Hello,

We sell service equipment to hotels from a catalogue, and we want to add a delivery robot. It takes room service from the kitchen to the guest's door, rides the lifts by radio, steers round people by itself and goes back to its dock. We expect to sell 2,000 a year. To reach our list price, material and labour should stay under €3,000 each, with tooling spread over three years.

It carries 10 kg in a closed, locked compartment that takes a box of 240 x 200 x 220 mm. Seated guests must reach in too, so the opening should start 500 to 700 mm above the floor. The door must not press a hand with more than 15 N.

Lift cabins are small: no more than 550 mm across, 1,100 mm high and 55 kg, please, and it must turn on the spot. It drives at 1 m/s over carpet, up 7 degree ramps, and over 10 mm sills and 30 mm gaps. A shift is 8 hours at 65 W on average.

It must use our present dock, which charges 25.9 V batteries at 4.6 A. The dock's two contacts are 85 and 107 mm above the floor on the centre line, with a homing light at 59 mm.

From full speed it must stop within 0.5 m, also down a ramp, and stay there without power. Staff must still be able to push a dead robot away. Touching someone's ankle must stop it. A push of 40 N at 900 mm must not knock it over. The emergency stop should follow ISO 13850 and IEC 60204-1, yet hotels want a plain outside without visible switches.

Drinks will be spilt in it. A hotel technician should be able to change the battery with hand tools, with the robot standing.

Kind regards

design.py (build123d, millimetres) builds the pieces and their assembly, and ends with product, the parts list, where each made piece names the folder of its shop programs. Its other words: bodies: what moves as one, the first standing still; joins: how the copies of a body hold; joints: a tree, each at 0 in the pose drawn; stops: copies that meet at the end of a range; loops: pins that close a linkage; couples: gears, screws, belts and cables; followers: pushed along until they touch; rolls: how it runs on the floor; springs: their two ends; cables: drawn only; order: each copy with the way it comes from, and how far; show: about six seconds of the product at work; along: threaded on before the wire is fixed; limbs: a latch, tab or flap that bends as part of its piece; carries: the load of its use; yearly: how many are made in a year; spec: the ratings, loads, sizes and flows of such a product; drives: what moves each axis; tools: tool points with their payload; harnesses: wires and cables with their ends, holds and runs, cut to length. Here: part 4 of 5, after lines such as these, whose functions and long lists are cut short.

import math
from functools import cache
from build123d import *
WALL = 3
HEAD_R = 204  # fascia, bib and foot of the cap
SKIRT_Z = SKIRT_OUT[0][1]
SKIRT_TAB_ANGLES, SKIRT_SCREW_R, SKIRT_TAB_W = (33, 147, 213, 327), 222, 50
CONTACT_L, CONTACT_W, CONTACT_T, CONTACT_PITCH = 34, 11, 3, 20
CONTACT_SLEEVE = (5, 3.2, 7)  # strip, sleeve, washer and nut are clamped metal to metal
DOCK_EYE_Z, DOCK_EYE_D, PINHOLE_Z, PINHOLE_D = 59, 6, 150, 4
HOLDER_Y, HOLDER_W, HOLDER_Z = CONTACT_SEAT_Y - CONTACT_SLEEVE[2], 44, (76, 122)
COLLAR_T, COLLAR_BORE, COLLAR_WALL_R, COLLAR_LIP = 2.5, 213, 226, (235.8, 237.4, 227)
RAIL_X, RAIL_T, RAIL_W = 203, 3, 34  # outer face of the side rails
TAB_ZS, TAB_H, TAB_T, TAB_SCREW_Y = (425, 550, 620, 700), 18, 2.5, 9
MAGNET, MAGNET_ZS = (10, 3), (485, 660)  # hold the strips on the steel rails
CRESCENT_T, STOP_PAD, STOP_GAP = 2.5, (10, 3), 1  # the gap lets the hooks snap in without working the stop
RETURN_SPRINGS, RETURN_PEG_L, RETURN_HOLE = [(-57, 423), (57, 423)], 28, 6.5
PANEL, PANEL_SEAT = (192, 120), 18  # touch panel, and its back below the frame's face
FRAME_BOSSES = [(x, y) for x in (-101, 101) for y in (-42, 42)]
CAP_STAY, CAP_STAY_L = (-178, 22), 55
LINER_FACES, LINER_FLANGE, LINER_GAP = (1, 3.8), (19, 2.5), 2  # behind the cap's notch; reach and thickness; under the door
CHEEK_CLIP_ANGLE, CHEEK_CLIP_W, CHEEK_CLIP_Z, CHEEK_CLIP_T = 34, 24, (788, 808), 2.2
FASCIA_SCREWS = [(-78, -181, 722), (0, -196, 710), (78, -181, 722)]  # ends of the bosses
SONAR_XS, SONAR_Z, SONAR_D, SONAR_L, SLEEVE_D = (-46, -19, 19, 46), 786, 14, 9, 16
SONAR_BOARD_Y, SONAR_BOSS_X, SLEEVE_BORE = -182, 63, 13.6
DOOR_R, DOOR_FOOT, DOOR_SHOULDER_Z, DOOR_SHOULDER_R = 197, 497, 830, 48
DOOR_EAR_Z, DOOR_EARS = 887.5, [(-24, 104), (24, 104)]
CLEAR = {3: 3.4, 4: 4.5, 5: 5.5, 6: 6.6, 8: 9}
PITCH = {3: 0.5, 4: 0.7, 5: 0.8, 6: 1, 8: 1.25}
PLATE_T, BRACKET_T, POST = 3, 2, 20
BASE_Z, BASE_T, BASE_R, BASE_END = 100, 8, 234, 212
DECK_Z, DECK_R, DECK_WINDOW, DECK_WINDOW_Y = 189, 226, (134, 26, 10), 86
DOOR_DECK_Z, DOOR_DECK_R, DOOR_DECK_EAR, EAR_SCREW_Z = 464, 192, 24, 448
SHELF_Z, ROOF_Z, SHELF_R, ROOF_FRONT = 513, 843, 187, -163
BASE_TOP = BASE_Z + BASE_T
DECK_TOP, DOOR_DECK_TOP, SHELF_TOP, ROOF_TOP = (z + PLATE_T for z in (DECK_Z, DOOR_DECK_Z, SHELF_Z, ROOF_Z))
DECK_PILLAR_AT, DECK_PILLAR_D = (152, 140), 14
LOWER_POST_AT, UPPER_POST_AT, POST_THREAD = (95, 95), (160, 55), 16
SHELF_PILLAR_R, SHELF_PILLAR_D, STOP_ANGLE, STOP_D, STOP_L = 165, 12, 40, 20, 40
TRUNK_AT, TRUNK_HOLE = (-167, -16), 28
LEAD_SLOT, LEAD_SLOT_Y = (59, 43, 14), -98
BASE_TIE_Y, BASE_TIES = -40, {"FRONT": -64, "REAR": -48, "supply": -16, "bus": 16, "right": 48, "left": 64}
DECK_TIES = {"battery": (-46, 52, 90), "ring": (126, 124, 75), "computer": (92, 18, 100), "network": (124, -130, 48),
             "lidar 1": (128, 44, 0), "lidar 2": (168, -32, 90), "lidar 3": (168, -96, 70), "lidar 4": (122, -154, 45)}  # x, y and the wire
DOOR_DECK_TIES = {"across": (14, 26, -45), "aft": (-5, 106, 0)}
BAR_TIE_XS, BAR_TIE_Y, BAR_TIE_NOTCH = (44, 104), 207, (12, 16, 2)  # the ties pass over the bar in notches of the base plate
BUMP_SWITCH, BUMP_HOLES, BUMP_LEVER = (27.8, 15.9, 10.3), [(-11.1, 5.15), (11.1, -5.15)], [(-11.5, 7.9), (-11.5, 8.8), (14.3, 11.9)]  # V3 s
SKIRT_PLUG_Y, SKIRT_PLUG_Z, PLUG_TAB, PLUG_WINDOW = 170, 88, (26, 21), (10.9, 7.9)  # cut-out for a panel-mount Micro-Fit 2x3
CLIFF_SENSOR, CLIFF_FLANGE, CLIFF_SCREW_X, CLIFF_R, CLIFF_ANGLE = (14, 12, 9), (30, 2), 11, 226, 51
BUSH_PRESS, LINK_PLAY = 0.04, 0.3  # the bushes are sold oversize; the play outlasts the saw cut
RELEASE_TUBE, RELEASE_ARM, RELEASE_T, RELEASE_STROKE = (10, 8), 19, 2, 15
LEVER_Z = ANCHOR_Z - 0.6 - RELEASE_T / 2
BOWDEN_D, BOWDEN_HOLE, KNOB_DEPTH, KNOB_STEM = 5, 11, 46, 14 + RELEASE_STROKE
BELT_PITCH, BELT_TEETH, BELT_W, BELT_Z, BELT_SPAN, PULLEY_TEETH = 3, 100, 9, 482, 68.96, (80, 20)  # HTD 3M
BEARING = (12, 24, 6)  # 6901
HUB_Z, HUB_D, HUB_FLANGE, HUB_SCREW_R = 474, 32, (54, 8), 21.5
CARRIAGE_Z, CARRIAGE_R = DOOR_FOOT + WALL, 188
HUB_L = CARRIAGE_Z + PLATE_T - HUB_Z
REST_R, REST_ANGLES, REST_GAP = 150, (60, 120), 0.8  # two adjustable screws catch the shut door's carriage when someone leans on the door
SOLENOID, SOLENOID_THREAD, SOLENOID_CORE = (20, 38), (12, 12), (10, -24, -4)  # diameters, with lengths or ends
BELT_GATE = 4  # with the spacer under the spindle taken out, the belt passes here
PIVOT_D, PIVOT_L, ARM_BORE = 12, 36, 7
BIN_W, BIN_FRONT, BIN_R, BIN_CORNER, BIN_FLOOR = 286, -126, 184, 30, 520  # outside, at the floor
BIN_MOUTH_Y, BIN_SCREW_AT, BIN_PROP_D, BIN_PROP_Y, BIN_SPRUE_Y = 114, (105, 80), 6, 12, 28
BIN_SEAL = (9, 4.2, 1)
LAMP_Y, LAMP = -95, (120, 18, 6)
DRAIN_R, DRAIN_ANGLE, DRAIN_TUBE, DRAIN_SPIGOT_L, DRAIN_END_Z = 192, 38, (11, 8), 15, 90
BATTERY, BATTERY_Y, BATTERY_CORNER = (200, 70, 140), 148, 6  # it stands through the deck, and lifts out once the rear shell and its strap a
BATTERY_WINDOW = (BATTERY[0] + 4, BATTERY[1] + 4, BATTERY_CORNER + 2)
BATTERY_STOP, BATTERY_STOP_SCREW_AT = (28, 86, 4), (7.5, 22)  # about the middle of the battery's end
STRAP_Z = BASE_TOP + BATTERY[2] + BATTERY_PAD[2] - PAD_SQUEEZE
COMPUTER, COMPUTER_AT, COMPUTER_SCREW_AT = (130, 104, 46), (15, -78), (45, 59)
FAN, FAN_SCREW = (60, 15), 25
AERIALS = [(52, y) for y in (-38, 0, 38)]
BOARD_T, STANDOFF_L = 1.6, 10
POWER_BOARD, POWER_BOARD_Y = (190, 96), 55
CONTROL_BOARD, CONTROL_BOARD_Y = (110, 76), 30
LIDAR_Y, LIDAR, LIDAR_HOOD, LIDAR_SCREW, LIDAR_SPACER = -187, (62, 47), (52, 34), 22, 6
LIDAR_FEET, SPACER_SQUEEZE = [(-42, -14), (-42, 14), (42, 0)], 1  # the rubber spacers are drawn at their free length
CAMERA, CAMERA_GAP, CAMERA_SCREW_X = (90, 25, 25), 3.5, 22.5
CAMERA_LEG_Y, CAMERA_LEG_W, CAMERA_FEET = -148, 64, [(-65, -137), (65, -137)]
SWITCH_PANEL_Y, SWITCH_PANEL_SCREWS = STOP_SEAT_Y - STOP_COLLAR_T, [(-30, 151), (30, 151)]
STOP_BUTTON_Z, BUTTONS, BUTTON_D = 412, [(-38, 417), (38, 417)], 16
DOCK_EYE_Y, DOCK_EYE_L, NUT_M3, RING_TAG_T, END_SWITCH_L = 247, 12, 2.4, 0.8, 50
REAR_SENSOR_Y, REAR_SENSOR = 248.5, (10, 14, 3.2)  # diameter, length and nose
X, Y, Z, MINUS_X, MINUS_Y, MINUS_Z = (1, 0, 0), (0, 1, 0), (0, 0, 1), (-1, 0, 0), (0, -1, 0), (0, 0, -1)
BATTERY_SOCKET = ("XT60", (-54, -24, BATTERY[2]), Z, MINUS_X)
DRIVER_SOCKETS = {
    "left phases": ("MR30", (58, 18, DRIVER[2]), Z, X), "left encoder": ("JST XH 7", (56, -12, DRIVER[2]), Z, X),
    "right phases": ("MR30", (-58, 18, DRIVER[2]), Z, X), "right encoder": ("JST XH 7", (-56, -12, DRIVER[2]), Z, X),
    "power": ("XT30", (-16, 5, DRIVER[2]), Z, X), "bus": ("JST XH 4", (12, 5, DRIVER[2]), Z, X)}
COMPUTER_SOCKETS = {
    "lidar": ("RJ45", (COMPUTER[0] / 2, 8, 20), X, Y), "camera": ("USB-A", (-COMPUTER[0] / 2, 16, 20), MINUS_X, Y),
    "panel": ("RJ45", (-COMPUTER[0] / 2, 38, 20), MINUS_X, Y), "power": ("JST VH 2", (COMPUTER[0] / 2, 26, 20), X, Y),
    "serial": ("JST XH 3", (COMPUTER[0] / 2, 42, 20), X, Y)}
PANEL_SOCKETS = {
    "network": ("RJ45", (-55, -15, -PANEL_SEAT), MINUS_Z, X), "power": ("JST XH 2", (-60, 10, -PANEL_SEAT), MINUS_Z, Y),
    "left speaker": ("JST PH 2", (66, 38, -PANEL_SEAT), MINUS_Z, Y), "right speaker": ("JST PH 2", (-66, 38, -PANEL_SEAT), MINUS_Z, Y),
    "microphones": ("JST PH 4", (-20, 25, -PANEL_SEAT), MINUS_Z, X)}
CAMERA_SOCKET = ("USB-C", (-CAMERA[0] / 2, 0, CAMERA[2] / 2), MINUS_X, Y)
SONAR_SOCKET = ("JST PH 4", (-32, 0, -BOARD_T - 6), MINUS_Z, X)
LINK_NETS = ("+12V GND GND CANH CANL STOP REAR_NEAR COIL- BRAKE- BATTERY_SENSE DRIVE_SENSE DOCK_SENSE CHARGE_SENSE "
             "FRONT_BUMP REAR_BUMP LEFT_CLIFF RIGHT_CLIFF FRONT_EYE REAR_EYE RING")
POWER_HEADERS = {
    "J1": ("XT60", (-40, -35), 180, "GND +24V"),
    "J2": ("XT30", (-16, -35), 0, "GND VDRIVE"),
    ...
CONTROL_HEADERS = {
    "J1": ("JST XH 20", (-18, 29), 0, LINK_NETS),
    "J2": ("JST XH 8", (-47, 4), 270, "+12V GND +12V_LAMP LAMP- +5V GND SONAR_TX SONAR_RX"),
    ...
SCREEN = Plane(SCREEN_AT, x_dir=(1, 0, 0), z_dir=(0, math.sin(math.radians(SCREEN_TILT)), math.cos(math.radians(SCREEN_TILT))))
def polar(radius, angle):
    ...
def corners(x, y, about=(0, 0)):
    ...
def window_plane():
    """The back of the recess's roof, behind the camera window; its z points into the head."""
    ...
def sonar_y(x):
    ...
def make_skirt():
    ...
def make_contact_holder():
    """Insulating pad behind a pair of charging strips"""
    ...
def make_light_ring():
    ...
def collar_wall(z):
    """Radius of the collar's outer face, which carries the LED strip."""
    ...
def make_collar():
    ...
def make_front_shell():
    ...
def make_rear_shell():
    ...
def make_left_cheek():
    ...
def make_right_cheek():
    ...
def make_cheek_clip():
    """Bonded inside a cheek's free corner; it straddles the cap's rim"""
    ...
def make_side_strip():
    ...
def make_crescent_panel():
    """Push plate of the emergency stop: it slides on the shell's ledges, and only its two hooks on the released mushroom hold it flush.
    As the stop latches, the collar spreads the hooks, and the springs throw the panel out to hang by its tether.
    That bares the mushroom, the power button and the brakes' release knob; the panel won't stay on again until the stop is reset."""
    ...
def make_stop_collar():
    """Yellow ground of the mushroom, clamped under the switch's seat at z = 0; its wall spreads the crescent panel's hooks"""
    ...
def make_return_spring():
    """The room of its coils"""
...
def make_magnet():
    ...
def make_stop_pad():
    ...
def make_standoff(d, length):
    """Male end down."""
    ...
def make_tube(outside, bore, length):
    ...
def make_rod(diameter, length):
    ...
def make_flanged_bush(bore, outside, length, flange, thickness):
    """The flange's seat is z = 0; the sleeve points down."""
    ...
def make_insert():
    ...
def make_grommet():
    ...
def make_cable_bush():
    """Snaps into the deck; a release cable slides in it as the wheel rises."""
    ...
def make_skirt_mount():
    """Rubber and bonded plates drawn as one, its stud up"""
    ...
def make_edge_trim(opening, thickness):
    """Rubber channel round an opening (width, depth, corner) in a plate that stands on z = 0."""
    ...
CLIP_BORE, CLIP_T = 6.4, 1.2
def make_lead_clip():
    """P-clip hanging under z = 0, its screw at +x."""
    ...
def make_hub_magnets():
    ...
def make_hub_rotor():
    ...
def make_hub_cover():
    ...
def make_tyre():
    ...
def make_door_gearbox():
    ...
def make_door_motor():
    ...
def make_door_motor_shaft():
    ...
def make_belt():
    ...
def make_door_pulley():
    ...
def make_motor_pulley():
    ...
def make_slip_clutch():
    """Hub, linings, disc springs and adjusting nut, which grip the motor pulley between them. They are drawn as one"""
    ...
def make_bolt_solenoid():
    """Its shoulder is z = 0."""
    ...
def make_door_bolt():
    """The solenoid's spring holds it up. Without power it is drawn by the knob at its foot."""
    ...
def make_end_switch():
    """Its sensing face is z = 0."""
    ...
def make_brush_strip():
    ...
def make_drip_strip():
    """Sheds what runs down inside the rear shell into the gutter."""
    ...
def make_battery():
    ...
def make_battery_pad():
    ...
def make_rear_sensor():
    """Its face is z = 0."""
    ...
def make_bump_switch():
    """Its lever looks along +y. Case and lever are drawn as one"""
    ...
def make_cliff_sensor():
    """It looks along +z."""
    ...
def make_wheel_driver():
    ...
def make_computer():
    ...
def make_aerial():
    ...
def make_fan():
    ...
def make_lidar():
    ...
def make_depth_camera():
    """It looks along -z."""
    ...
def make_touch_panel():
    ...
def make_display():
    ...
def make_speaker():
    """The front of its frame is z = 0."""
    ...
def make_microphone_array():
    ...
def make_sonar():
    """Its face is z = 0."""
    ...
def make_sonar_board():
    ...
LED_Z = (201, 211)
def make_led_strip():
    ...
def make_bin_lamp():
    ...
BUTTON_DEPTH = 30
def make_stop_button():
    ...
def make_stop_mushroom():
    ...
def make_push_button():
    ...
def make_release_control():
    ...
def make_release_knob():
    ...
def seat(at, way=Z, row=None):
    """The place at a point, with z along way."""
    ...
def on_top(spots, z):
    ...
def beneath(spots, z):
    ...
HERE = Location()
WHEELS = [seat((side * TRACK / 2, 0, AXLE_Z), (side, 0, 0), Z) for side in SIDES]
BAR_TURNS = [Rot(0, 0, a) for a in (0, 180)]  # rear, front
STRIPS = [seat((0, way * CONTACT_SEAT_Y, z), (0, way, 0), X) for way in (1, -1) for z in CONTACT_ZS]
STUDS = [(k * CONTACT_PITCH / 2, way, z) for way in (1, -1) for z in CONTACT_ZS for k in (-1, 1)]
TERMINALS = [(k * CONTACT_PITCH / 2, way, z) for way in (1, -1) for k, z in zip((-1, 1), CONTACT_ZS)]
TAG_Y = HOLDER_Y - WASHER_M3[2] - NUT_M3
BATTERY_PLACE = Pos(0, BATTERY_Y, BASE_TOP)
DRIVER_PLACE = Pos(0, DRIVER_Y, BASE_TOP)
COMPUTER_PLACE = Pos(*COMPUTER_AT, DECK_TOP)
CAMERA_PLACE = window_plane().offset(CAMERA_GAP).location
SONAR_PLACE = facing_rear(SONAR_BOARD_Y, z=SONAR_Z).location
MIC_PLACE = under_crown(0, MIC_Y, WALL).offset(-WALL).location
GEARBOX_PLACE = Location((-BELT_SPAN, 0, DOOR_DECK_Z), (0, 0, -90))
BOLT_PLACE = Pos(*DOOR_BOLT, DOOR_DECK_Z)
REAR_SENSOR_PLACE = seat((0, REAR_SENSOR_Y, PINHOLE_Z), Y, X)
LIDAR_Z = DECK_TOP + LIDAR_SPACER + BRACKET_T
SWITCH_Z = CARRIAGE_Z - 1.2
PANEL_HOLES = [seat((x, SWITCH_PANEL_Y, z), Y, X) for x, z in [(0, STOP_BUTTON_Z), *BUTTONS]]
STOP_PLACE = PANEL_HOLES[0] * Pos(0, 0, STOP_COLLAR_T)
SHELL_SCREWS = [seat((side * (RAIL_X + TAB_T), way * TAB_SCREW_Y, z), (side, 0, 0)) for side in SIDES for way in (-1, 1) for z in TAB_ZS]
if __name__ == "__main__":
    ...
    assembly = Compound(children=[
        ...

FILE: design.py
        *[place * Pos(0, 0, z) * make_tube(32, 15.06, 7) for place in WHEELS for z in (-20, 13)],  # Hub bearing
        *[place * make_hub_rotor() for place in WHEELS],  # Hub rotor
        *[place * make_hub_magnets() for place in WHEELS],  # Hub magnets
        *[place * make_hub_cover() for place in WHEELS],  # Hub cover
        *[place * make_tyre() for place in WHEELS],  # Tyre
        *[Location((x, y, BASE_Z), (0, 0, 180 * (x > 0))) * make_lead_clip() for x, y in LEAD_CLIPS],  # Lead clip
        *[place * make_button_screw(4, 8) for place in beneath(CLIP_SCREWS, BASE_Z - 2 * CLIP_T)],  # Lead clip screw
        *[Rot(0, 0, a - 90) * Pos(0, SKIRT_SCREW_R) * make_skirt_bracket() for a in SKIRT_TAB_ANGLES],  # Skirt bracket
        *[place * make_button_screw(5, 14) for place in on_top(SKIRT_SCREWS, BASE_TOP)],  # Skirt bracket screw
        *[place * make_skirt_mount() for place in on_top(SKIRT_SCREWS, SKIRT_Z + WALL)],  # Skirt mount
        *[place * make_button_screw(4, 6) for place in beneath(SKIRT_SCREWS, SKIRT_Z)],  # Skirt screw
        *[turn * Pos(0, 0, BASE_Z - BRACKET_T) * make_switch_bar() for turn in BAR_TURNS],  # Switch bar

        *[turn * place * make_clinch_nut(3) for turn in BAR_TURNS for place in on_top(BUMP_SCREWS, BASE_Z)],  # Switch bar nut
        *[place * make_button_screw(4, 8) for place in beneath(BAR_SCREWS, BASE_Z - BRACKET_T)],  # Switch bar screw
        *[turn * place.location * make_bump_switch() for turn in BAR_TURNS for place in BUMP_PLACES],  # Bump switch
        *[turn * place * make_button_screw(3, 16) for turn in BAR_TURNS for place in beneath(BUMP_SCREWS, BASE_Z - BRACKET_T - BUMP_SWITCH[2])],  # Bump switch screw
        *[place.location * make_cliff_sensor() for place in CLIFF_PLACES],  # Cliff sensor
        *[place * make_button_screw(3, 8) for place in beneath(CLIFF_SCREWS, BASE_Z - CLIFF_FLANGE[1])],  # Cliff sensor screw
        Pos(0, LEAD_SLOT_Y, BASE_Z) * make_edge_trim(LEAD_SLOT, BASE_T),  # Base edge trim-1
        *[place * make_deck_pillar() for place in on_top(corners(*DECK_PILLAR_AT), BASE_TOP)],  # Deck pillar
        *[place * make_button_screw(6, 16) for place in beneath(corners(*DECK_PILLAR_AT), BASE_Z)],  # Base screw
        *[Location((side * BATTERY[0] / 2, BATTERY_Y, BASE_TOP), (0, 0, 90 - 90 * side)) * make_battery_stop() for side in SIDES],  # Battery stop
        *[place * make_button_screw(4, 10) for place in on_top(BATTERY_STOP_SCREWS, BASE_TOP + BATTERY_STOP[2])],  # Battery stop screw
        BATTERY_PLACE * make_battery(),  # Battery-1
        Location((0, BATTERY_Y, STRAP_Z), (0, 0, 90)) * make_battery_strap(),  # Battery strap-1
        Pos(0, BATTERY_Y, STRAP_Z) * make_battery_pad(),  # Battery pad-1
        *[place * make_clinch_nut(5) for place in beneath(STRAP_SCREWS, DECK_Z)],  # Battery nut
        *[place * make_button_screw(5, 8) for place in on_top(STRAP_SCREWS, DECK_TOP + BRACKET_T)],  # Battery screw
        DRIVER_PLACE * make_wheel_driver(),  # Wheel driver-1
        *[place * make_button_screw(4, 8) for place in on_top(DRIVER_SCREWS, BASE_TOP + PLATE_T)],  # Driver screw
        *[place * make_standoff(3, STANDOFF_L) for place in on_top(POWER_SCREWS, BASE_TOP) + on_top(CONTROL_SCREWS, DECK_TOP)],  # Board standoff
        Pos(0, POWER_BOARD_Y, BASE_TOP + STANDOFF_L) * make_power_board(),  # Power board-1
        Pos(0, CONTROL_BOARD_Y, DECK_TOP + STANDOFF_L) * make_control_board(),  # Control board-1
        *[Pos(0, 0, STANDOFF_L + BOARD_T) * place * make_button_screw(3, 6) for place in on_top(POWER_SCREWS, BASE_TOP) + on_top(CONTROL_SCREWS, DECK_TOP)],  # Board screw
        HERE * make_skirt(),  # Skirt-1
        *[Rot(0, 0, a) * make_contact_holder() for a in (0, 180)],  # Contact holder
        *[place * make_charging_strip() for place in STRIPS],  # Charging strip
        *[place * Pos(k * CONTACT_PITCH / 2, 0, CONTACT_T) * make_countersunk_screw(20) for place in STRIPS for k in (-1, 1)],  # Contact screw
        *[seat((x, way * HOLDER_Y, z), (0, way, 0)) * make_tube(*CONTACT_SLEEVE) for x, way, z in STUDS],  # Contact sleeve
        *[seat((x, way * HOLDER_Y, z), (0, -way, 0)) * make_tube(*WASHER_M3) for x, way, z in STUDS],  # Contact washer
        *[seat((x, way * TAG_Y, z), (0, way, 0)) * make_nut(3, NUT_M3) for x, way, z in STUDS],  # Contact nut
        *[seat((x, way * (TAG_Y - RING_TAG_T), z), (0, -way, 0)) * make_nut(3, NUT_M3) for x, way, z in TERMINALS],  # Terminal nut
        *[seat((0, way * DOCK_EYE_Y, DOCK_EYE_Z), (0, way, 0)) * make_rod(DOCK_EYE_D, DOCK_EYE_L) for way in (1, -1)],  # Dock receiver
        REAR_SENSOR_PLACE * make_rear_sensor(),  # Rear sensor-1
        Pos(0, 0, DECK_Z) * make_deck(),  # Deck-1
        *[place * make_clinch_nut(4) for place in beneath(RAIL_FEET, DECK_Z)],  # Deck nut
        Pos(0, DECK_WINDOW_Y, DECK_Z) * make_edge_trim(DECK_WINDOW, PLATE_T),  # Deck edge trim-1
        *[place * make_cable_bush() for place in on_top(BOWDEN_WAYS, DECK_Z)],  # Cable bush
        Pos(0, BATTERY_Y, DECK_Z) * make_edge_trim(BATTERY_WINDOW, PLATE_T),  # Battery edge trim-1
        *[place * make_button_screw(6, 12) for place in on_top(corners(*DECK_PILLAR_AT), DECK_TOP)],  # Deck screw
        *[place * make_lower_post() for place in on_top(corners(*LOWER_POST_AT), DECK_TOP)],  # Lower post
        *[place * make_upper_post() for place in on_top(corners(*UPPER_POST_AT), SHELF_TOP)],  # Upper post
        *[place * make_button_screw(6, 16) for at, low, high in ((LOWER_POST_AT, DECK_Z, DOOR_DECK_TOP), (UPPER_POST_AT, SHELF_Z, ROOF_TOP)) for place in beneath(corners(*at), low) + on_top(corners(*at), high)],  # Post screw
        HERE * make_collar(),  # Collar-1
        HERE * make_led_strip(),  # LED strip-1
        HERE * make_light_ring(),  # Light ring-1
        *[place * make_tube(*WASHER_M3) for place in on_top(COLLAR_SCREWS, DECK_TOP + COLLAR_T)],  # Collar washer
        *[place * make_button_screw(3, 6) for place in on_top(COLLAR_SCREWS, DECK_TOP + COLLAR_T + WASHER_M3[2])],  # Collar screw
        *[place * make_tube(10, CLEAR[3], LIDAR_SPACER + SPACER_SQUEEZE) for place in on_top(LIDAR_PLATE_SCREWS, DECK_TOP)],  # Levelling spacer
        Pos(0, LIDAR_Y, LIDAR_Z - BRACKET_T) * make_lidar_plate(),  # Lidar plate-1
        Pos(0, LIDAR_Y, LIDAR_Z) * make_lidar(),  # Lidar-1
        *[place * make_button_screw(3, 8) for place in beneath(corners(LIDAR_SCREW, LIDAR_SCREW, (0, LIDAR_Y)), LIDAR_Z - BRACKET_T)],  # Lidar screw
        *[place * make_button_screw(3, 12) for place in on_top(LIDAR_PLATE_SCREWS, LIDAR_Z)],  # Lidar plate screw
        COMPUTER_PLACE * make_computer(),  # Computer-1
        *[COMPUTER_PLACE * place * make_aerial() for place in on_top(AERIALS, COMPUTER[2])],  # Aerial
        *[place * make_button_screw(3, 6) for place in on_top(COMPUTER_SCREWS, DECK_TOP + PLATE_T)],  # Computer screw
        COMPUTER_PLACE * Pos(0, 0, COMPUTER[2]) * make_fan(),  # Fan-1
        *[COMPUTER_PLACE * place * make_button_screw(4, 20) for place in on_top(corners(FAN_SCREW, FAN_SCREW), COMPUTER[2] + FAN[1])],  # Fan screw
        Pos(0, 0, DOOR_DECK_Z) * make_door_deck(),  # Door deck-1
        *[seat((side * (RAIL_X - RAIL_T - PLATE_T), k * TAB_SCREW_Y, EAR_SCREW_Z), (-side, 0, 0)) * make_clinch_nut(4) for side in SIDES for k in (-1, 1)],  # Door deck nut
        GEARBOX_PLACE * make_door_gearbox(),  # Door gearbox-1
        GEARBOX_PLACE * make_door_motor(),  # Door motor-1
        Pos(-BELT_SPAN, 0, DOOR_DECK_Z) * make_door_motor_shaft(),  # Door motor shaft-1
        *[place * make_tube(*WASHER_M3) for place in on_top(GEARBOX_SCREWS, DOOR_DECK_TOP)],  # Gearbox washer
        *[place * make_button_screw(3, 8) for place in on_top(GEARBOX_SCREWS, DOOR_DECK_TOP + WASHER_M3[2])],  # Gearbox screw
        Pos(-BELT_SPAN, 0, BELT_Z) * make_motor_pulley(),  # Motor pulley-1
        Pos(-BELT_SPAN, 0, BELT_Z) * make_slip_clutch(),  # Slip clutch-1
        seat((6.5 - BELT_SPAN, 0, BELT_Z - 10), X) * make_rod(3, 4),  # Pulley set screw-1
        Pos(0, 0, BELT_Z) * make_belt(),  # Belt-1
        Pos(0, 0, BELT_Z) * make_door_pulley(),  # Door pulley-1
        Pos(0, 0, DOOR_DECK_TOP) * make_tube(SPINDLE_FOOT_D, 6.2, BELT_GATE),  # Spindle spacer-1
        Pos(0, 0, SPINDLE_Z) * make_door_spindle(),  # Door spindle-1
        seat((0, 0, DOOR_DECK_Z), MINUS_Z) * make_button_screw(6, 16),  # Spindle screw-1
        Pos(0, 0, HUB_Z) * make_door_hub(),  # Door hub-1
        *[Pos(0, 0, HUB_Z + z) * make_tube(15.8, BEARING[0], BEARING[2]) for z in (0, HUB_L - BEARING[2])],  # Bearing inner ring
        *[Pos(0, 0, HUB_Z + z) * make_tube(BEARING[1], 16, BEARING[2]) for z in (0, HUB_L - BEARING[2])],  # Bearing outer ring
        Pos(0, 0, HUB_Z + HUB_L) * make_tube(15, 12.2, SHELF_Z - HUB_Z - HUB_L),  # Bearing spacer-1
        Pos(0, 0, HUB_Z + BEARING[2]) * make_tube(15, 12.2, HUB_L - 2 * BEARING[2]),  # Inner spacer-1
        Pos(0, 0, CARRIAGE_Z) * make_door_carriage(),  # Door carriage-1
        *[place * make_clinch_nut(4) for place in on_top(DOOR_LUGS, CARRIAGE_Z + PLATE_T)],  # Door carriage nut
        *[place * make_button_screw(4, 20) for place in on_top(HUB_SCREWS, CARRIAGE_Z + PLATE_T)],  # Carriage screw
        *[place * make_end_switch() for place in on_top(END_SWITCHES, SWITCH_Z)],  # End switch
        *[place * make_nut(8, 4) for place in on_top(END_SWITCHES, DOOR_DECK_TOP) + beneath(END_SWITCHES, DOOR_DECK_Z)],  # End switch nut
        *[place * make_button_screw(6, 40) for place in on_top(DOOR_RESTS, CARRIAGE_Z - REST_GAP - BUTTON_HEAD[6][1])],  # Door rest
        *[place * make_nut(6, 5.2) for place in on_top(DOOR_RESTS, DOOR_DECK_TOP) + beneath(DOOR_RESTS, DOOR_DECK_Z)],  # Door rest nut
        BOLT_PLACE * make_bolt_solenoid(),  # Bolt solenoid-1
        BOLT_PLACE * make_door_bolt(),  # Door bolt-1
        BOLT_PLACE * Pos(0, 0, PLATE_T) * make_nut(SOLENOID_THREAD[0], 6),  # Solenoid nut-1
        Pos(0, 0, DOOR_DECK_TOP) * make_gutter(),  # Gutter-1
        *[place * make_tapping_screw() for place in beneath(GUTTER_SCREWS, DOOR_DECK_Z)],  # Gutter screw
        Pos(*DRAIN, DRAIN_END_Z) * make_tube(*DRAIN_TUBE, DOOR_DECK_Z - DRAIN_END_Z),  # Drain tube-1
        *[place * make_shelf_pillar() for place in on_top(SHELF_PILLARS, DOOR_DECK_TOP)],  # Shelf pillar
        *[place * make_tube(STOP_D, SHELF_PILLAR_D - 0.4, STOP_L) for place in on_top(SHELF_PILLARS[:2], DOOR_DECK_TOP)],  # Door stop
        *[place * make_button_screw(6, 12) for place in beneath(SHELF_PILLARS, DOOR_DECK_Z) + on_top([(0, 0), *SHELF_PILLARS], SHELF_TOP)],  # Pillar screw
        HERE * make_switch_panel(),  # Switch panel-1
        *[place * make_clinch_nut(4) for place in beneath(SWITCH_PANEL_SCREWS, DOOR_DECK_Z - PLATE_T)],  # Switch panel nut
        *[place * make_button_screw(4, 8) for place in on_top(SWITCH_PANEL_SCREWS, DOOR_DECK_TOP)],  # Switch panel screw
        STOP_PLACE * make_stop_collar(),  # Stop collar-1
        STOP_PLACE * make_stop_button(),  # Stop button-1
        STOP_PLACE * make_stop_mushroom(),  # Stop mushroom-1
        PANEL_HOLES[1] * make_push_button(),  # Power button-1
        PANEL_HOLES[2] * make_release_control(),  # Release control-1
        PANEL_HOLES[2] * make_release_knob(),  # Release knob-1
        *[place * Pos(0, 0, -PLATE_T - 4) * make_tube(20, BUTTON_D, 4) for place in PANEL_HOLES],  # Button nut
        Pos(0, 0, SHELF_Z) * make_shelf(),  # Shelf-1
        *[place * make_clinch_nut(4) for place in beneath(corners(*BIN_SCREW_AT), SHELF_Z)],  # Shelf nut
        HERE * make_bin(),  # Bin-1
        *[place * make_tube(*BIN_SEAL) for place in on_top(corners(*BIN_SCREW_AT), SHELF_TOP + WALL)],  # Bin washer
        *[place * make_button_screw(4, 10) for place in on_top(corners(*BIN_SCREW_AT), SHELF_TOP + WALL + BIN_SEAL[2])],  # Bin screw
        Pos(0, 0, ROOF_Z) * make_top_frame(),  # Top frame-1
        *[place * make_clinch_nut(4) for place in on_top(LINER_SCREWS, ROOF_TOP)],  # Top frame nut
        HERE * make_head_liner(),  # Head liner-1
        *[place * make_button_screw(4, 8) for place in beneath(LINER_SCREWS, ROOF_Z - LINER_FLANGE[1])],  # Liner screw
        *[Pos(*TRUNK_AT, z) * make_grommet() for z in (DOOR_DECK_Z, SHELF_Z, ROOF_Z)],  # Grommet
        Pos(0, LAMP_Y, ROOF_TOP) * make_bin_lamp(),  # Bin lamp-1
        Pos(0, 0, ROOF_TOP) * make_door_pivot(),  # Door pivot-1
        Pos(0, 0, DOOR_EAR_Z - BRACKET_T) * make_upper_door_arm(),  # Upper door arm-1
        *[place * make_clinch_nut(4) for place in beneath(DOOR_EARS, DOOR_EAR_Z - BRACKET_T)],  # Upper door arm nut
        seat((0, 0, DOOR_EAR_Z - BRACKET_T), MINUS_Z) * make_flanged_bush(5, ARM_BORE + BUSH_PRESS, 5, 11, 1),  # Arm bush-1
        Pos(0, 0, ROOF_TOP + PIVOT_L) * make_shoulder_screw(),  # Shoulder screw-1
        HERE * make_door(),  # Door-1
        *[place * make_button_screw(4, 8) for place in beneath(DOOR_LUGS, DOOR_FOOT) + on_top(DOOR_EARS, DOOR_EAR_Z + WALL)],  # Door screw
        HERE * make_camera_bracket(),  # Camera bracket-1
        *[place * make_clinch_nut(4) for place in on_top(CAMERA_FEET, ROOF_TOP + BRACKET_T)],  # Camera bracket nut
        CAMERA_PLACE * make_depth_camera(),  # Depth camera-1
        *[CAMERA_PLACE * Pos(k * CAMERA_SCREW_X, 0, CAMERA[2] + BRACKET_T) * make_button_screw(3, 6) for k in (-1, 1)],  # Camera screw
        *[place * make_button_screw(4, 10) for place in beneath([(0, 0), CAP_STAY], ROOF_Z)],  # Top frame screw
        *[place * make_button_screw(4, 8) for place in beneath(CAMERA_FEET, ROOF_Z) + [seat(at, MINUS_Y) for at in SCREEN_LEG_SCREWS]],  # Head bracket screw
        *[Location((0, 0, DECK_TOP), (0, 0, -90 * side)) * make_side_rail() for side in SIDES],  # Side rail
        *[place * make_button_screw(4, 8) for place in on_top(RAIL_FEET, DECK_TOP + RAIL_T)],  # Rail foot screw
        *[seat((side * RAIL_X, k * TAB_SCREW_Y, EAR_SCREW_Z), (side, 0, 0)) * make_button_screw(4, 8) for side in SIDES for k in (-1, 1)],  # Rail screw
        HERE * make_top_cap(),  # Top cap-1
        SCREEN.location * make_screen_frame(),  # Screen frame-1
        SCREEN.location * make_touch_panel(),  # Touch panel-1
        SCREEN.location * make_display(),  # Display-1
        HERE * make_screen_bracket(),  # Screen bracket-1
        *[seat(at, Y) * Pos(0, 0, 2 * BRACKET_T) * make_clinch_nut(4) for at in SCREEN_LEG_SCREWS],  # Screen bracket nut
        *[SCREEN.location * place * make_tapping_screw() for place in beneath(FRAME_BOSSES, -PANEL_SEAT - BRACKET_T)],  # Screen screw
        *[speaker_plane(side).location * make_speaker() for side in SIDES],  # Speaker
        MIC_PLACE * make_microphone_gasket(),  # Microphone gasket-1
        MIC_PLACE * make_microphone_array(),  # Microphone array-1
        seat((*CAP_STAY, ROOF_TOP + CAP_STAY_L), MINUS_Z) * make_insert(),  # Cap insert-1
        seat((*CAP_STAY, ROOF_TOP + CAP_STAY_L), MINUS_Z) * make_standoff(4, CAP_STAY_L),  # Cap stay-1
        HERE * make_front_shell(),  # Front shell-1
        HERE * make_fascia(),  # Fascia-1
        *[seat((x, y + TAB_T, z), Y) * make_tapping_screw() for x, y, z in FASCIA_SCREWS],  # Fascia screw
        HERE * make_recess_insert(),  # Recess insert-1
        window_plane().location * make_camera_window(),  # Camera window-1
        *[seat((x, sonar_y(x), SONAR_Z), Y) * make_sonar_sleeve() for x in SONAR_XS],  # Sonar sleeve
        *[seat((x, sonar_y(x), SONAR_Z), MINUS_Y, X) * make_sonar() for x in SONAR_XS],  # Sonar transducer
        SONAR_PLACE * make_sonar_board(),  # Sonar board-1
        *[seat((k * SONAR_BOSS_X, SONAR_BOARD_Y + BOARD_T, SONAR_Z), Y) * make_tapping_screw() for k in (-1, 1)],  # Sonar screw
        HERE * make_left_cheek(),  # Left cheek-1
        HERE * make_right_cheek(),  # Right cheek-1
        *[Rot(0, 0, a) * make_cheek_clip() for a in (CHEEK_CLIP_ANGLE, 180 - CHEEK_CLIP_ANGLE)],  # Cheek clip
        HERE * make_rear_shell(),  # Rear shell-1
        HERE * make_brush_strip(),  # Brush strip-1
        HERE * make_drip_strip(),  # Drip strip-1
        *[place * make_shell_screw() for place in SHELL_SCREWS],  # Shell screw
        *[Rot(0, 0, a) * make_side_strip() for a in (0, 180)],  # Side strip
        *[seat((side * RAIL_X, 0, z), (side, 0, 0)) * make_magnet() for side in SIDES for z in MAGNET_ZS],  # Strip magnet
        HERE * make_crescent_panel(),  # Crescent panel-1
        seat((0, HEAD_R - CRESCENT_T, STOP_BUTTON_Z), Y) * make_stop_pad(),  # Stop pad-1
        *[seat((x, SWITCH_PANEL_Y, z), Y) * make_return_spring() for x, z in RETURN_SPRINGS],  # Return spring
    ])


# Wiring
# Rails: 25.9 V from the battery through the 15 A fuse in its lid. Drive rail: through the relay and a 10 A fuse. Brake rail, 0.5 A: through a transistor and a 1 A fuse.
#   The brakes have their own output, and can open only while the drive rail is up; the controller opens them once the driver reports that it holds the wheels.
#   The stop button, and the pulled release knob, cut the feed of brakes and relay. The brakes close at once, and the stop button's other contact makes the driver brake too;
#   a capacitor holds the relay for 1.2 to 2.5 s, and then the driver is dead (stop category 1, IEC 60204-1).
#   Behind a 4 A fuse and a soft-start switch, which the power button works: 12 V 1.5 A for the computer (fuse 3 A); 12 V 2 A for the control board and its loads (fuse 2.5 A);
#   5 V 1 A for the light ring (fuse 1.5 A). Resettable fuses of 0.5 A feed the thin leads: the sensors under the base, the door, the lamp and the fan.
#   The control board makes its own 5 V and 3.3 V. The dock charges with 4.6 A through a diode, a shunt and a 7 A fuse; the controller reads the strips' voltage and the shunt.
# Hub motors, Hall sensors and encoders: wheel driver; brakes: power board; all by the motor leads. Wheel driver: driver supply, and CAN and stop input by the driver bus.
# Door motor, end switches and bolt: bridge with current sensing, inputs and low-side switch of the control board, by the door harness.
# Buttons and the release knob's contact: power board, by the button harness.
# Dock receivers, rear sensor, bump switches and cliff sensors: inputs of the control board, by the dock harnesses and the board link.
#   The bump switches of each end lie in series and open when struck; a bump, a drop or a broken wire stops the wheels. It reverses at 0.15 m/s at most.
# Lidar: computer and control board, by its two leads. Fan: low-side switch of the control board, by its lead.
# Depth camera, touch panel, bin lamp and sonar: by the trunk. Speakers and microphones: touch panel, by their leads.

HANDS = ("left", "right")


def header(board, ref):
    return {"board": f"{board} board-1", "ref": ref}


def port(on, place, by, at, out, row, **more):
    """An end given in the frame of a placed unit."""
    frame = Plane(place * seat(at, out, row))
    return {"on": on, "by": by, "at": list(frame.origin), "out": list(frame.z_dir), "row": list(frame.x_dir), **more}


def tape(on, at, along=Y):
    return {"by": "tape", "on": on, "at": at, "along": along}


def tie(on, at, along=Z):
    return {"tie": on, "at": at, "along": along}


def wires(start, end, size, *cores, first=1, to=1):
    """cores: net, colour and amps. first and to: the first core's pins at start and at end."""
    return [[net, f"{start}.{first + k}", f"{end}.{to + k}", f"{size} {colour}", amps] for k, (net, colour, amps) in enumerate(cores)]


def pair(plus, amps, minus="GND"):
    return (plus, "red", amps), (minus, "black", amps)


def signals(*nets):
    colours = ("yellow", "green", "white", "blue", "orange", "violet", "grey", "brown")
    return [(net, "black" if net == "GND" else colours[k % len(colours)], 0.02) for k, net in enumerate(nets)]


def jumper(name, after, a, b, way, holds=None, cover=None, **conductors):
    """A harness with the two ends a and b."""
    run = ["a", *way, "b"]
    return {"name": name, "after": after, "ends": {"a": a, "b": b}, "holds": holds or {}, "runs": [{"via": run, "cover": cover} if cover else run], **conductors}


def on_base(name, bundle):
    return tie("Base plate-1", (BASE_TIES[name], BASE_TIE_Y, BASE_TOP + bundle / 2), Y)


def at_slots(on, slots, z):
    x, y, heading = slots
    return tie(on, (x, y, z), (*polar(1, heading), 0))

def on_deck(name, bundle):
    return at_slots("Deck-1", DECK_TIES[name], DECK_TOP + bundle / 2)


def under_deck(name, bundle):
    return at_slots("Deck-1", DECK_TIES[name], DECK_Z - bundle / 2)


def in_clip(k):
    return {"by": f"Lead clip-{k}", "at": (*LEAD_CLIPS[k - 1], BASE_Z - CLIP_T - CLIP_BORE / 2), "along": Y}


def motor_lead(k, hand, side):
    x = LEAD_CLIPS[k - 1][0]
    sensors = (*pair("+5V_HALL", 0.05, "GND_HALL"), *signals("HALL_U", "HALL_V", "HALL_W", "ENC_A", "ENC_B"))
    brake_way = ([128, [58, -104, 152], [64, -68, 122], "plate", 92, [56, 0, 146]], [158, [-32, -108, 146], [8, -92, 146], [46, -68, 122], "plate", 92, [40, 0, 146]])[k - 1]
    return {
        "name": f"{hand.title()} motor lead", "after": "Board screw-1",
        "ends": {"motor": port(f"Hub axle-{k}", WHEELS[k - 1], "mould", (0, 0, LEVER_Z - RELEASE_T / 2), MINUS_Z, Y),
                 "brake": header("Power", f"J{9 + k}") | {"keyed": "either fits: they lie in parallel"},
                 **{name: port("Wheel driver-1", DRIVER_PLACE, *DRIVER_SOCKETS[f"{hand} {name}"], keyed="by length") for name in ("phases", "encoder")}},
        "holds": {"clip": in_clip(k), "fork": {"at": (side * 30, -110, 124), "along": (side * 0.5, -0.35, 0.8)}, "plate": on_base(hand, 2)},
        "runs": [{"via": ["motor", 130, [side * 50, -4, 86], "clip", 80, [x, -98, 102], "fork"], "cover": "sleeve"},
                 ["fork", 90, [side * 54, -134, 166], "phases"], ["fork", 140, [side * 74, -128, 150], [side * 72, -168, 164], "encoder"], ["fork", *brake_way, "brake"]],
        "wires": [*wires("motor", "phases", "AWG18 silicone", ("U", "yellow", 5), ("V", "green", 5), ("W", "blue", 5)), *wires("motor", "encoder", "AWG28 flex", *sensors, first=4),
                  *wires("motor", "brake", "AWG28 flex", *pair("BRAKE", 0.25), first=11)]}


AUX_SUPPLY = pair("+5V_AUX", 0.02)


def skirt_plug(k, way, out, mate, **more):
    """One half of the pair that is latched in a switch bar's tab. It is parted from below, where the skirt's screws are too."""
    return port(f"Switch bar-{k}", HERE, "Micro-Fit 2x3", (0, way * SKIRT_PLUG_Y, SKIRT_PLUG_Z), (0, out, 0), X, mates=mate, **more)


def dock_feed(k, name, way, refs, slot_way, clips):
    """From the power board to the skirt's plug and the switch bar of one end."""
    title, last, plug_x = f"{name.title()} dock", f"clip {clips[-1]}", POWER_HEADERS[refs[0]][1][0]
    feed = {
        "name": f"{title} feed", "after": "Board screw-1",
        "ends": {"dock": header("Power", refs[0]) | {"keyed": "by colour"}, "guard": header("Power", refs[1]), "plug": skirt_plug(k, way, -way, f"{title}.plug")},
        "holds": {"fork": {"at": (plug_x + 2, 0, 152), "along": (0.2, -1, -0.3)}, "top": on_base(name, 6.4), **{f"clip {n}": in_clip(n) for n in clips}},
        "runs": [["dock", 33, "fork"], ["guard", 115, [plug_x, 72, 152], [plug_x, 26, 160], "fork"], {"via": ["fork", 64, "top", *slot_way, last], "cover": "sleeve"}, [last, 35, "plug"]],
        "wires": wires("dock", "plug", "AWG18 silicone", *pair(f"{name}+", 4.6)) + wires("dock", "plug", "AWG26", *AUX_SUPPLY, *signals(f"{name}_EYE"), first=4, to=4)}
    loop = signals(*POWER_HEADERS[refs[1]][3].split()[:4])
    for n, side in enumerate(SIDES):
        x, switch, inner, outer, cliff = way * side, f"bump {n + 1}", f"inner {n + 1}", f"outer {n + 1}", f"cliff {n + 1}"
        ties = [tie(f"Switch bar-{k}", (x * at, way * BAR_TIE_Y, BASE_Z - BRACKET_T - 1.5), X) for at in BAR_TIE_XS]
        feed["ends"][switch] = port(f"Bump switch-{2 * k + n - 1}", BAR_TURNS[k - 1] * BUMP_PLACES[n].location, "lead", (-6, -BUMP_SWITCH[1] / 2, 0), MINUS_Y, X)
        feed["holds"][inner] = ties[0]
        feed["runs"] += [[last, 100, [x * 18, way * 158, 95], [x * 23, way * 194, 93], inner], [inner, 44, [x * 66, way * 197, 93], switch]]
        feed["wires"] += wires("guard", switch, "AWG28 flex", *loop[2 * n:2 * n + 2], first=2 * n + 1)
        if way > 0:
            feed["ends"][cliff] = port(f"Cliff sensor-{n + 1}", CLIFF_PLACES[n].location, "lead", (CLIFF_SENSOR[0] / 2, 0, 6.5), X, Y)
            feed["holds"][outer] = ties[1]
            feed["runs"].append([inner, 62, [x * 78, 204, 96], outer, 48, cliff])
            feed["wires"] += wires("guard", cliff, "AWG28 flex", *AUX_SUPPLY, *signals(f"{HANDS[n].upper()}_CLIFF"), first=3 * n + 5)
    if way > 0:
        feed["wires"] += wires("dock", "plug", "AWG26", *signals("REAR_NEAR"), first=3, to=3)
    return feed


def skirt_harness(k, name, way):
    """Strips and sensors of one end of the skirt."""
    (x0, _, z0), (x1, _, z1) = TERMINALS[:2]
    face, inward, title = way * TAG_Y, (0, -way, 0), f"{name.title()} dock"
    skirt = {
        "name": title, "after": f"Dock receiver-{k}",
        "ends": {"plug": skirt_plug(k, way, way, f"{title} feed.plug", after="Skirt screw-4"),
                 "eye": port(f"Dock receiver-{k}", HERE, "lead", (0, way * (DOCK_EYE_Y - DOCK_EYE_L), DOCK_EYE_Z), inward, X),
                 "minus": port(f"Contact nut-{4 * k - 3}", HERE, "ring M3", (x0, face, z0), MINUS_X, inward), "plus": port(f"Contact nut-{4 * k}", HERE, "ring M3", (x1, face, z1), X, inward)},
        "holds": {"fork": {"at": (0, way * (SKIRT_PLUG_Y + 28), SKIRT_PLUG_Z - 4), "along": (0, way, -0.2)}},
        "runs": [{"via": ["plug", 21, "fork"], "cover": "sleeve"}, ["fork", 92, [24, way * 219, 88], [46, way * 228, 102], "plus"], ["fork", 88, [-22, way * 214, 84], [-46, way * 226, 83], "minus"],
                 ["fork", 56, [4, way * 214, 72], "eye"]],
        "wires": [[f"{name}+", "plug.1", "plus.1", "AWG18 silicone red", 4.6], ["GND", "plug.2", "minus.1", "AWG18 silicone black", 4.6],
                  *wires("plug", "eye", "AWG26", *AUX_SUPPLY, *signals(f"{name}_EYE"), first=4)]}
    if way > 0:
        skirt["ends"]["sensor"] = port("Rear sensor-1", REAR_SENSOR_PLACE, "lead", (0, 0, -REAR_SENSOR[1]), MINUS_Z, X)
        skirt["runs"].append(["fork", 92, [-2, 222, 98], [0, 219, 134], "sensor"])
        skirt["wires"] += wires("plug", "sensor", "AWG26", *signals("REAR_NEAR"), *AUX_SUPPLY, first=3)
    return skirt


def computer(name):
    return port("Computer-1", COMPUTER_PLACE, *COMPUTER_SOCKETS[name])


def panel(name):
    return port("Touch panel-1", SCREEN.location, *PANEL_SOCKETS[name])


def driver(name):
    return port("Wheel driver-1", DRIVER_PLACE, *DRIVER_SOCKETS[name])


def lidar_lead(y):
    return port("Lidar-1", Pos(0, LIDAR_Y, LIDAR_Z), "mould", (LIDAR[0] / 2, y, 14), X, Y)


POST_FACE = LOWER_POST_AT[0] - POST / 2
TRUNK_TIE = (-UPPER_POST_AT[0], POST / 2 - UPPER_POST_AT[1] + 5)
HARNESSES = [
    *[motor_lead(k, hand, side) for k, (hand, side) in enumerate(zip(HANDS, SIDES), 1)],
    jumper("Battery lead", "Board screw-7", port("Battery-1", BATTERY_PLACE, *BATTERY_SOCKET, after="Battery screw-1"), header("Power", "J1"),
           [205, [-54, 104, 298], [-54, 88, 230], [-52, 86, 192], "deck", 64], {"deck": under_deck("battery", 8)}, wires=wires("a", "b", "AWG14 silicone", *pair("+24V", 12)[::-1])),
    jumper("Driver supply", "Board screw-1", header("Power", "J2"), driver("power"), [90, [-16, 2, 156], "plate", 156, [-16, -104, 136], [-16, -144, 168]],
           {"plate": on_base("supply", 6)}, wires=wires("a", "b", "AWG16 silicone", *pair("VDRIVE", 10)[::-1])),
    jumper("Driver bus", "Board screw-1", header("Power", "J3"), driver("bus"), [90, [16, 2, 148], "plate", 156, [12, -104, 136], [12, -144, 162]],
           {"plate": on_base("bus", 4)}, "twisted", wires=wires("a", "b", "AWG24", *signals(*POWER_HEADERS["J3"][3].split()))),
    dock_feed(1, "REAR", 1, ("J5", "J13"), [150, [-40, -80, 118], [-14, -110, 122], [-2, -104, 100], "clip 4", 67, "clip 5", 65, "clip 6", 66], (4, 5, 6, 7)),
    skirt_harness(1, "REAR", 1),
    dock_feed(2, "FRONT", -1, ("J4", "J12"), [150, [-56, -72, 124], [-18, -76, 132], [4, -96, 108]], (3,)),
    skirt_harness(2, "FRONT", -1),
    jumper("Light ring lead", "Collar screw-1", header("Power", "J9"), port("LED strip-1", Rot(0, 0, 54), "lead", (collar_wall(LED_Z[0]) + 1, 0, LED_Z[0]), MINUS_Z, MINUS_Y),
           [102, [92, 92, 166], "deck", 84, [130, 172, 178]], {"deck": under_deck("ring", 3)},
           wires=wires("a", "b", "AWG24", ("+5V", "red", 1), *signals("RING"), ("GND", "black", 1))),
    jumper("Board link", "Board screw-7", header("Power", "J6"), header("Control", "J1"), [155, [-18, 88, 205], [-18, 73, 238]], cover="braid",
           wires=wires("a", "b", "AWG22", ("+12V", "red", 2), *2 * [("GND", "black", 1)]) + wires("a", "b", "AWG26", *signals(*LINK_NETS.split()[3:]), first=4, to=4)),
    jumper("Computer supply", "Board screw-7", header("Power", "J8"), computer("power"), [150, [53, 85, 192], [68, 68, 210], "deck", 90, [104, -40, 205]],
           {"deck": on_deck("computer", 4)}, wires=wires("a", "b", "AWG20", *pair("+12V_PC", 1.5))),
    jumper("Computer serial", "Board screw-7", header("Control", "J4"), computer("serial"), [122, [58, -4, 236], [96, -24, 226]], cover="twisted",
           wires=wires("a", "b", "AWG26", *signals(*CONTROL_HEADERS["J4"][3].split()))),
    jumper("Lidar network", "Board screw-7", lidar_lead(8), computer("lidar"), [120, [86, -166, 205], "deck", 105, [144, -88, 208]],
           {"deck": on_deck("network", 4.6)}, cables=[{"kind": "Cat6", "d": 4, "from": "a", "to": "b"}]),
    jumper("Lidar supply", "Board screw-7", header("Control", "J5"), lidar_lead(-8),
           [112, [68, 40, 236], "lidar 1", 102, [163, 24, 195], "lidar 2", 66, "lidar 3", 76, "lidar 4", 115, [80, -188, 208]], {f"lidar {k}": on_deck(f"lidar {k}", 4) for k in range(1, 5)}, "sleeve",
           wires=wires("a", "b", "AWG24", *pair("+12V", 0.25))),
    jumper("Fan lead", "Board screw-7", header("Control", "J6"), port("Fan-1", COMPUTER_PLACE, "lead", (0, FAN[0] / 2, COMPUTER[2] + 5), Y, X),
           [85, [15, -10, 246]], wires=wires("a", "b", "AWG26", *pair("+12V_FAN", 0.1, "FAN-"))),
    {"name": "Door harness", "after": "Post screw-5",
     "ends": {"board": header("Control", "J3"), "motor": port("Door motor-1", GEARBOX_PLACE, "solder", (-70.5, 0, -12.5), MINUS_X, Y, pitch=16),
              "bolt": port("Bolt solenoid-1", BOLT_PLACE, "lead", (-SOLENOID[0] / 2, 0, -24), MINUS_X, Y),
              **{name: port(f"End switch-{k}", HERE, "lead", (*END_SWITCHES[k - 1], SWITCH_Z - END_SWITCH_L), MINUS_Z, X) for k, name in ((1, "shut"), (2, "open"))}},
     "holds": {**{name: tie("Lower post-2", (2.5 - POST_FACE, LOWER_POST_AT[1], z)) for name, z in (("low", 290), ("high", 370))},
               **{name: at_slots("Door deck-1", slots, DOOR_DECK_Z - 1.3) for name, slots in DOOR_DECK_TIES.items()}},
     "runs": [{"via": ["board", 160, [-30, 22, 246], [-66, 76, 256], "low", 81, "high"], "cover": "sleeve"}, ["high", 97, [-72, 88, 432], "motor"], ["high", 84, [-73, 102, 415], "shut"],
              ["high", 165, [-45, 82, 415], "across", 142, [63, -49, 424], "open"], ["high", 140, [-56, 104, 430], "aft", 105, [56, 120, 444], "bolt"]],
     "wires": [*wires("board", "motor", "AWG24", *pair("DOOR_A", 0.24, "DOOR_B")), *wires("board", "bolt", "AWG26", *pair("+12V_DOOR", 0.35, "BOLT-"), first=9),
               *[w for name, first in (("shut", 3), ("open", 6)) for w in wires("board", name, "AWG26", *pair("+12V_DOOR", 0.02), *signals(name.upper()), first=first)]]},
    {"name": "Button harness", "after": "Post screw-5",
     "ends": {"board": header("Power", "J7"), "release": port("Release control-1", PANEL_HOLES[2], "solder", (0, BUTTON_D / 2 - 0.5, 8 - KNOB_DEPTH), Y, Z, pitch=3.5),
              **{name: port(f"{name.title()} button-1", place, "solder", (0, 0, -BUTTON_DEPTH), MINUS_Z, X, pitch=3.5) for name, place in (("stop", STOP_PLACE), ("power", PANEL_HOLES[1]))}},
     "holds": {name: tie("Lower post-4", (POST_FACE - 3.3, LOWER_POST_AT[1], z)) for name, z in (("low", 255), ("high", 350))},
     "runs": [{"via": ["board", 155, [32, 88, 192], "low", 96, "high"], "cover": "sleeve"}, ["high", 88, [58, 114, 380], "release"], ["high", 137, [20, 106, 398], "stop"], ["high", 177, [-22, 102, 392], "power"]],
     "wires": [*wires("board", "power", "AWG24", *signals("ON", "GND")), *wires("board", "release", "AWG22", ("ARMED", "orange", 0.55), ("COIL_FEED", "violet", 0.55), first=7),
               *wires("board", "stop", "AWG22", ("VSW", "red", 0.55), ("ARMED", "orange", 0.55), *signals("STOP", "GND"), first=3)]},
    {"name": "Trunk", "after": "Rail foot screw-1",
     "ends": {"board": header("Control", "J2"), "usb": computer("camera"), "lan": computer("panel"), "network": panel("network"), "panel": panel("power"),
              "camera": port("Depth camera-1", CAMERA_PLACE, *CAMERA_SOCKET), "sonar": port("Sonar board-1", SONAR_PLACE, *SONAR_SOCKET),
              "lamp": port("Bin lamp-1", HERE, "solder", (-LAMP[0] / 2, LAMP_Y, ROOF_TOP + LAMP[2] / 2), MINUS_X, Y, pitch=4)},
     "holds": {"root": {"at": (-142, -40, 228), "along": (-0.82, 0.25, 0.5)}, "rail": tie("Side rail-2", (RAIL_T + 5 - RAIL_X, -8, 340)),
               "low": tie("Upper post-1", (*TRUNK_TIE, 610)), "high": tie("Upper post-1", (*TRUNK_TIE, 745)), "crown": {"at": (-158, -22, 872), "along": (0.45, -0.35, 0.8)},
               "bin": tape("Bin-1", (-100, BIN_FRONT - 6.2, SONAR_Z), X)},
     "runs": [["usb", 80, "root"], ["lan", 80, "root"], {"via": ["board", 160, [-58, 12, 242], [-96, -38, 228], "root"], "cover": "sleeve"},
              {"via": ["root", 140, "rail", 282, [*TRUNK_AT, DOOR_DECK_Z], [*TRUNK_AT, SHELF_TOP], "low", 136, "high", 136, [*TRUNK_AT, ROOF_Z], "crown"], "cover": "braid"},
              ["crown", 195, [-128, -90, 896], [-100, -152, 905], "camera"], ["crown", 170, [-122, -56, 888], [-74, -100, 886], "network"],
              ["crown", 165, [-122, -32, 900], [-70, -68, 908], "panel"], ["crown", 140, [-136, -56, 874], [-98, -92, 855], "lamp"],
              {"via": ["high", 180, [-180, -52, 776], [-160, -108, 786], [-126, -132, 786], "bin", 135, [-40, -142, 760], "sonar"], "cover": "twisted"}],
     "wires": [*wires("board", "panel", "AWG22", *pair("+12V", 0.6)), *wires("board", "lamp", "AWG26", *pair("+12V_LAMP", 0.1, "LAMP-"), first=3),
               *wires("board", "sonar", "AWG26", *pair("+5V", 0.02), *signals("SONAR_TX", "SONAR_RX"), first=5)],
     "cables": [{"kind": "USB cable", "d": 4, "from": "usb", "to": "camera", "amps": 0.5}, {"kind": "Cat6", "d": 4, "from": "lan", "to": "network"}]},
    *[jumper(f"{hand.title()} speaker lead", "Screen screw-1", panel(f"{hand} speaker"), port(f"Speaker-{k}", speaker_plane(side).location, "lead", (-side * 15, 0, -13), (-side, 0, 0), Y),
             [85, [side * 82, -48, 914]], wires=wires("a", "b", "AWG26", *pair("SPEAKER+", 0.5, "SPEAKER-"))) for k, (hand, side) in enumerate(zip(HANDS, SIDES), 1)],
    jumper("Microphone lead", "Screen screw-1", panel("microphones"), port("Microphone array-1", MIC_PLACE, "lead", (-20, -33, -4), MINUS_Y, X),
           [105, [-20, -16, 915], [-20, -50, 911]], cover="twisted", wires=wires("a", "b", "AWG28", ("+5V_USB", "red", 0.2), *signals("D-", "D+"), ("GND", "black", 0.2))),
]


# Product


def copies(name, first, last=None):
    return [f"{name}-{k}" for k in range(first, (last or first) + 1)]


def share(name, k, count):
    """The k-th set of count copies."""
    return copies(name, (k - 1) * count + 1, k * count)


def each(k, *names):
    return [f"{name}-{k}" for name in names]


def put(names, way=None, travel=40):
    return {"put": [names] if isinstance(names, str) else names, **({"from": way, "travel": travel} if way else {})}


def clinch_nuts(name):
    return copies(f"{name} nut", 1, CLINCHED[name])


def clinched(name, way):
    """The steps that start a group with a sheet piece and press its nuts in."""
    return [put(f"{name}-1"), put(clinch_nuts(name), way, 120)]


def made(name, material, finish):
    return {name: {"folder": name.lower().replace(" ", "_"), "material": material, "finish": finish, **({"threads": THREADS[name]} if name in THREADS else {})}}


def unit(name, sold_as, material, finish, grams, **more):
    return {name: {"bought": sold_as, "material": material, "finish": finish, "grams": grams, **({"threads": THREADS[name]} if name in THREADS else {}), **more}}


def thread(male, d, pitch, start, end):
    return {"male": male, "d": d, "pitch": pitch, "from": [0, 0, start], "to": [0, 0, end]}


WHITE, BLACK, ZINC, STEEL = "#f1f0ee plastic", "#111114 plastic", "zinc steel", "mild steel S235"
HUB_MOTOR = "brushless hub motor 24 V 5 A, 5 N m, 180 rpm, tyre 165 x 45, Hall sensors, 4096-count encoder and spring-applied brake 4 N m with hand release lever"
CASTOR = "swivel castor, top plate 77 x 67 for M6, 75 x 25 polyurethane, trail 20, with 60 mm climbing rollers, 75 kg"
DAMPER = "hydraulic damper 5 / 14, stroke 36, 0.8 N s/mm both ways, eyes 8 x 16"
RELEASE = "turn-to-lock pull control M16 x 1, stroke 15, with two Bowden cables and an NC contact 30 V 2 A"
GEARMOTOR = "worm gear motor JGY-370, 12 V, 30 rpm, 0.5 N m, self-locking, 6 mm shaft with a flat"
CLUTCH_PULLEY = "flanged timing pulley HTD 3M-09, 20 teeth, on a slip clutch set to 0.35 N m, bore 6, one M3 set screw hole"
BOLT_UNIT = "tubular locking solenoid 12 V 4 W, M12 x 1 nose, 6 mm bolt, stroke 6, spring-extended, with release knob"
STOP_SWITCH = "short-body emergency stop switch M16 x 1, 30 mm mushroom, latching, twist release, 2 NC, 30 V 2 A"
NAVIGATOR = "navigation computer 12 V 15 W with inertial unit, Wi-Fi, 4G and three aerials"
TOUCH_PANEL = "8 inch Android touch panel 12 V 7 W with audio amplifier"
MADE = [
    (("Skirt", "Collar", "Front shell", "Rear shell", "Left cheek", "Right cheek", "Crescent panel", "Fascia", "Recess insert", "Top cap", "Screen frame", "Bin",
      "Gutter", "Head liner", "Cheek clip"), "ABS", WHITE),
    (("Side strip",), "ABS", BLACK),
    (("Contact holder",), "ABS V0", BLACK),
    (("Light ring",), "PC", "#2a7bff plastic"),
    (("Door",), "PC", "#10101c plastic"),
    (("Camera window",), "acrylic", BLACK),
    (("Spring guide",), "acetal (POM)", BLACK),
    (("Sonar sleeve",), "silicone", "grey rubber"),
    (("Microphone gasket",), "foam", "black foam"),
    (("Base plate", "Deck", "Door deck", "Shelf", "Side rail", "Skirt bracket", "Battery strap", "Battery stop", "Lidar plate", "Switch panel", "Camera bracket", "Screen bracket",
      "Spring bracket", "Link", "Door carriage", "Upper door arm", "Damper foot", "Damper bracket", "Switch bar"), STEEL, ZINC),
    (("Top frame",), "aluminium 5052-H32", "aluminium"),
    (("Lower post", "Upper post"), "aluminium 6063-T6", "aluminium"),
    (("Wheel carrier", "Axle cap", "Pivot seat", "Door hub", "Deck pillar", "Shelf pillar", "Door pivot"), "aluminium 6061-T6", "aluminium"),
    (("Door spindle",), "free-cutting steel 11SMnPb30", "blackened steel"),
    (("Link pin",), "bolt steel 23MnB4", "blackened steel"),
    (("Spring", "Return spring", "Twist beam"), "spring steel", "blackened steel"),
    (("Charging strip",), "brass C260", "nickel"),
    (("Power board", "Control board"), "FR4", "green"),
    (("Stop collar",), "acetal (POM)", "yellow plastic"),
]
# Machine screws that have no locknut carry a locking patch.
CLINCHED = {"Deck": 4, "Door deck": 4, "Shelf": 4, "Top frame": 3, "Door carriage": 2, "Upper door arm": 2, "Switch panel": 2, "Camera bracket": 2, "Screen bracket": 2}
STANDARD = {
    "ISO7380 M3x6": ("Board screw", "Collar screw", "Computer screw", "Camera screw"),
    "ISO7380 M3x8": ("Lidar screw", "Gearbox screw", "Cliff sensor screw"),
    "ISO7380 M3x12": ("Lidar plate screw",),
    "ISO7380 M3x16": ("Bump switch screw",),
    "ISO7380 M4x6": ("Skirt screw",),
    "ISO7380 M4x8": ("Switch bar screw", "Driver screw", "Lead clip screw", "Switch panel screw", "Liner screw", "Door screw", "Rail foot screw", "Rail screw", "Head bracket screw"),
    "ISO7380 M4x10": ("Top frame screw", "Bin screw", "Battery stop screw"),
    "ISO7380 M4x20": ("Fan screw", "Carriage screw"),
    "ISO7380 M5x8": ("Battery screw",),
    "ISO7380 M5x10": ("Damper bracket screw",),
    "ISO7380 M5x14": ("Skirt bracket screw",),
    "ISO7380 M6x8": ("Castor screw", "Beam screw"),
    "ISO7380 M6x12": ("Deck screw", "Pillar screw"),
    "ISO7380 M6x14": ("Spring bracket screw",),
    "ISO7380 M6x16": ("Base screw", "Post screw", "Spindle screw"),
    "ISO7380 M6x40": ("Door rest",),
    "ISO4762 M6x30": ("Axle screw",),
    "ISO4017 M8x100": ("Spring bolt",),
    "ISO4026 M3x4": ("Pulley set screw",),
    "TAPPING 2.9x9.5": ("Screen screw", "Fascia screw", "Sonar screw", "Gutter screw"),
    "ISO7089 M3": ("Gearbox washer", "Collar washer"),
    "ISO7089 M6": ("Seat washer",),
    "ISO4032 M6": ("Door rest nut",),
    "ISO4035 M8x1": ("End switch nut",),
    "ISO4035 M12x1": ("Solenoid nut",),
    "ISO7040 M6": ("Seat nut", "Damper nut"),
    "ISO7040 M8": ("Preload nut",),
    "CLINCH M3": ("Switch bar nut",),
    "CLINCH M4": [f"{name} nut" for name in CLINCHED],
    "CLINCH M5": ("Battery nut", "Damper bracket nut"),
    "DIN6799 7": ("E-clip",),
    "INSERT M4x8": ("Cap insert",),
    "MAGNET 10x3": ("Strip magnet",),
    "FOOT 10x3": ("Stop pad",),
    "BEARING 6901": ("Bearing inner ring", "Bearing outer ring"),
}
CONDUCTING = {"ISO10642 M3x20": ("Contact screw",), "ISO7089 M3": ("Contact washer",), "ISO4032 M3": ("Contact nut", "Terminal nut")}
BUTTON_THREAD, FITTED_THREAD = [thread(True, BUTTON_D, 1, 0, -10)], [thread(True, 6, PITCH[6], -2.6, -11)]
UNITS = [
    unit("Hub axle", HUB_MOTOR, "steel", "steel", 110),
    unit("Hub anchor", HUB_MOTOR, ZINC, ZINC, 11),
    unit("Hub release lever", HUB_MOTOR, ZINC, ZINC, 24),
    unit("Hub stator", HUB_MOTOR, "steel", "steel", 610),
    unit("Hub winding", HUB_MOTOR, "copper", "copper", 270),
    unit("Hub encoder", HUB_MOTOR, "FR4", "green", 15),
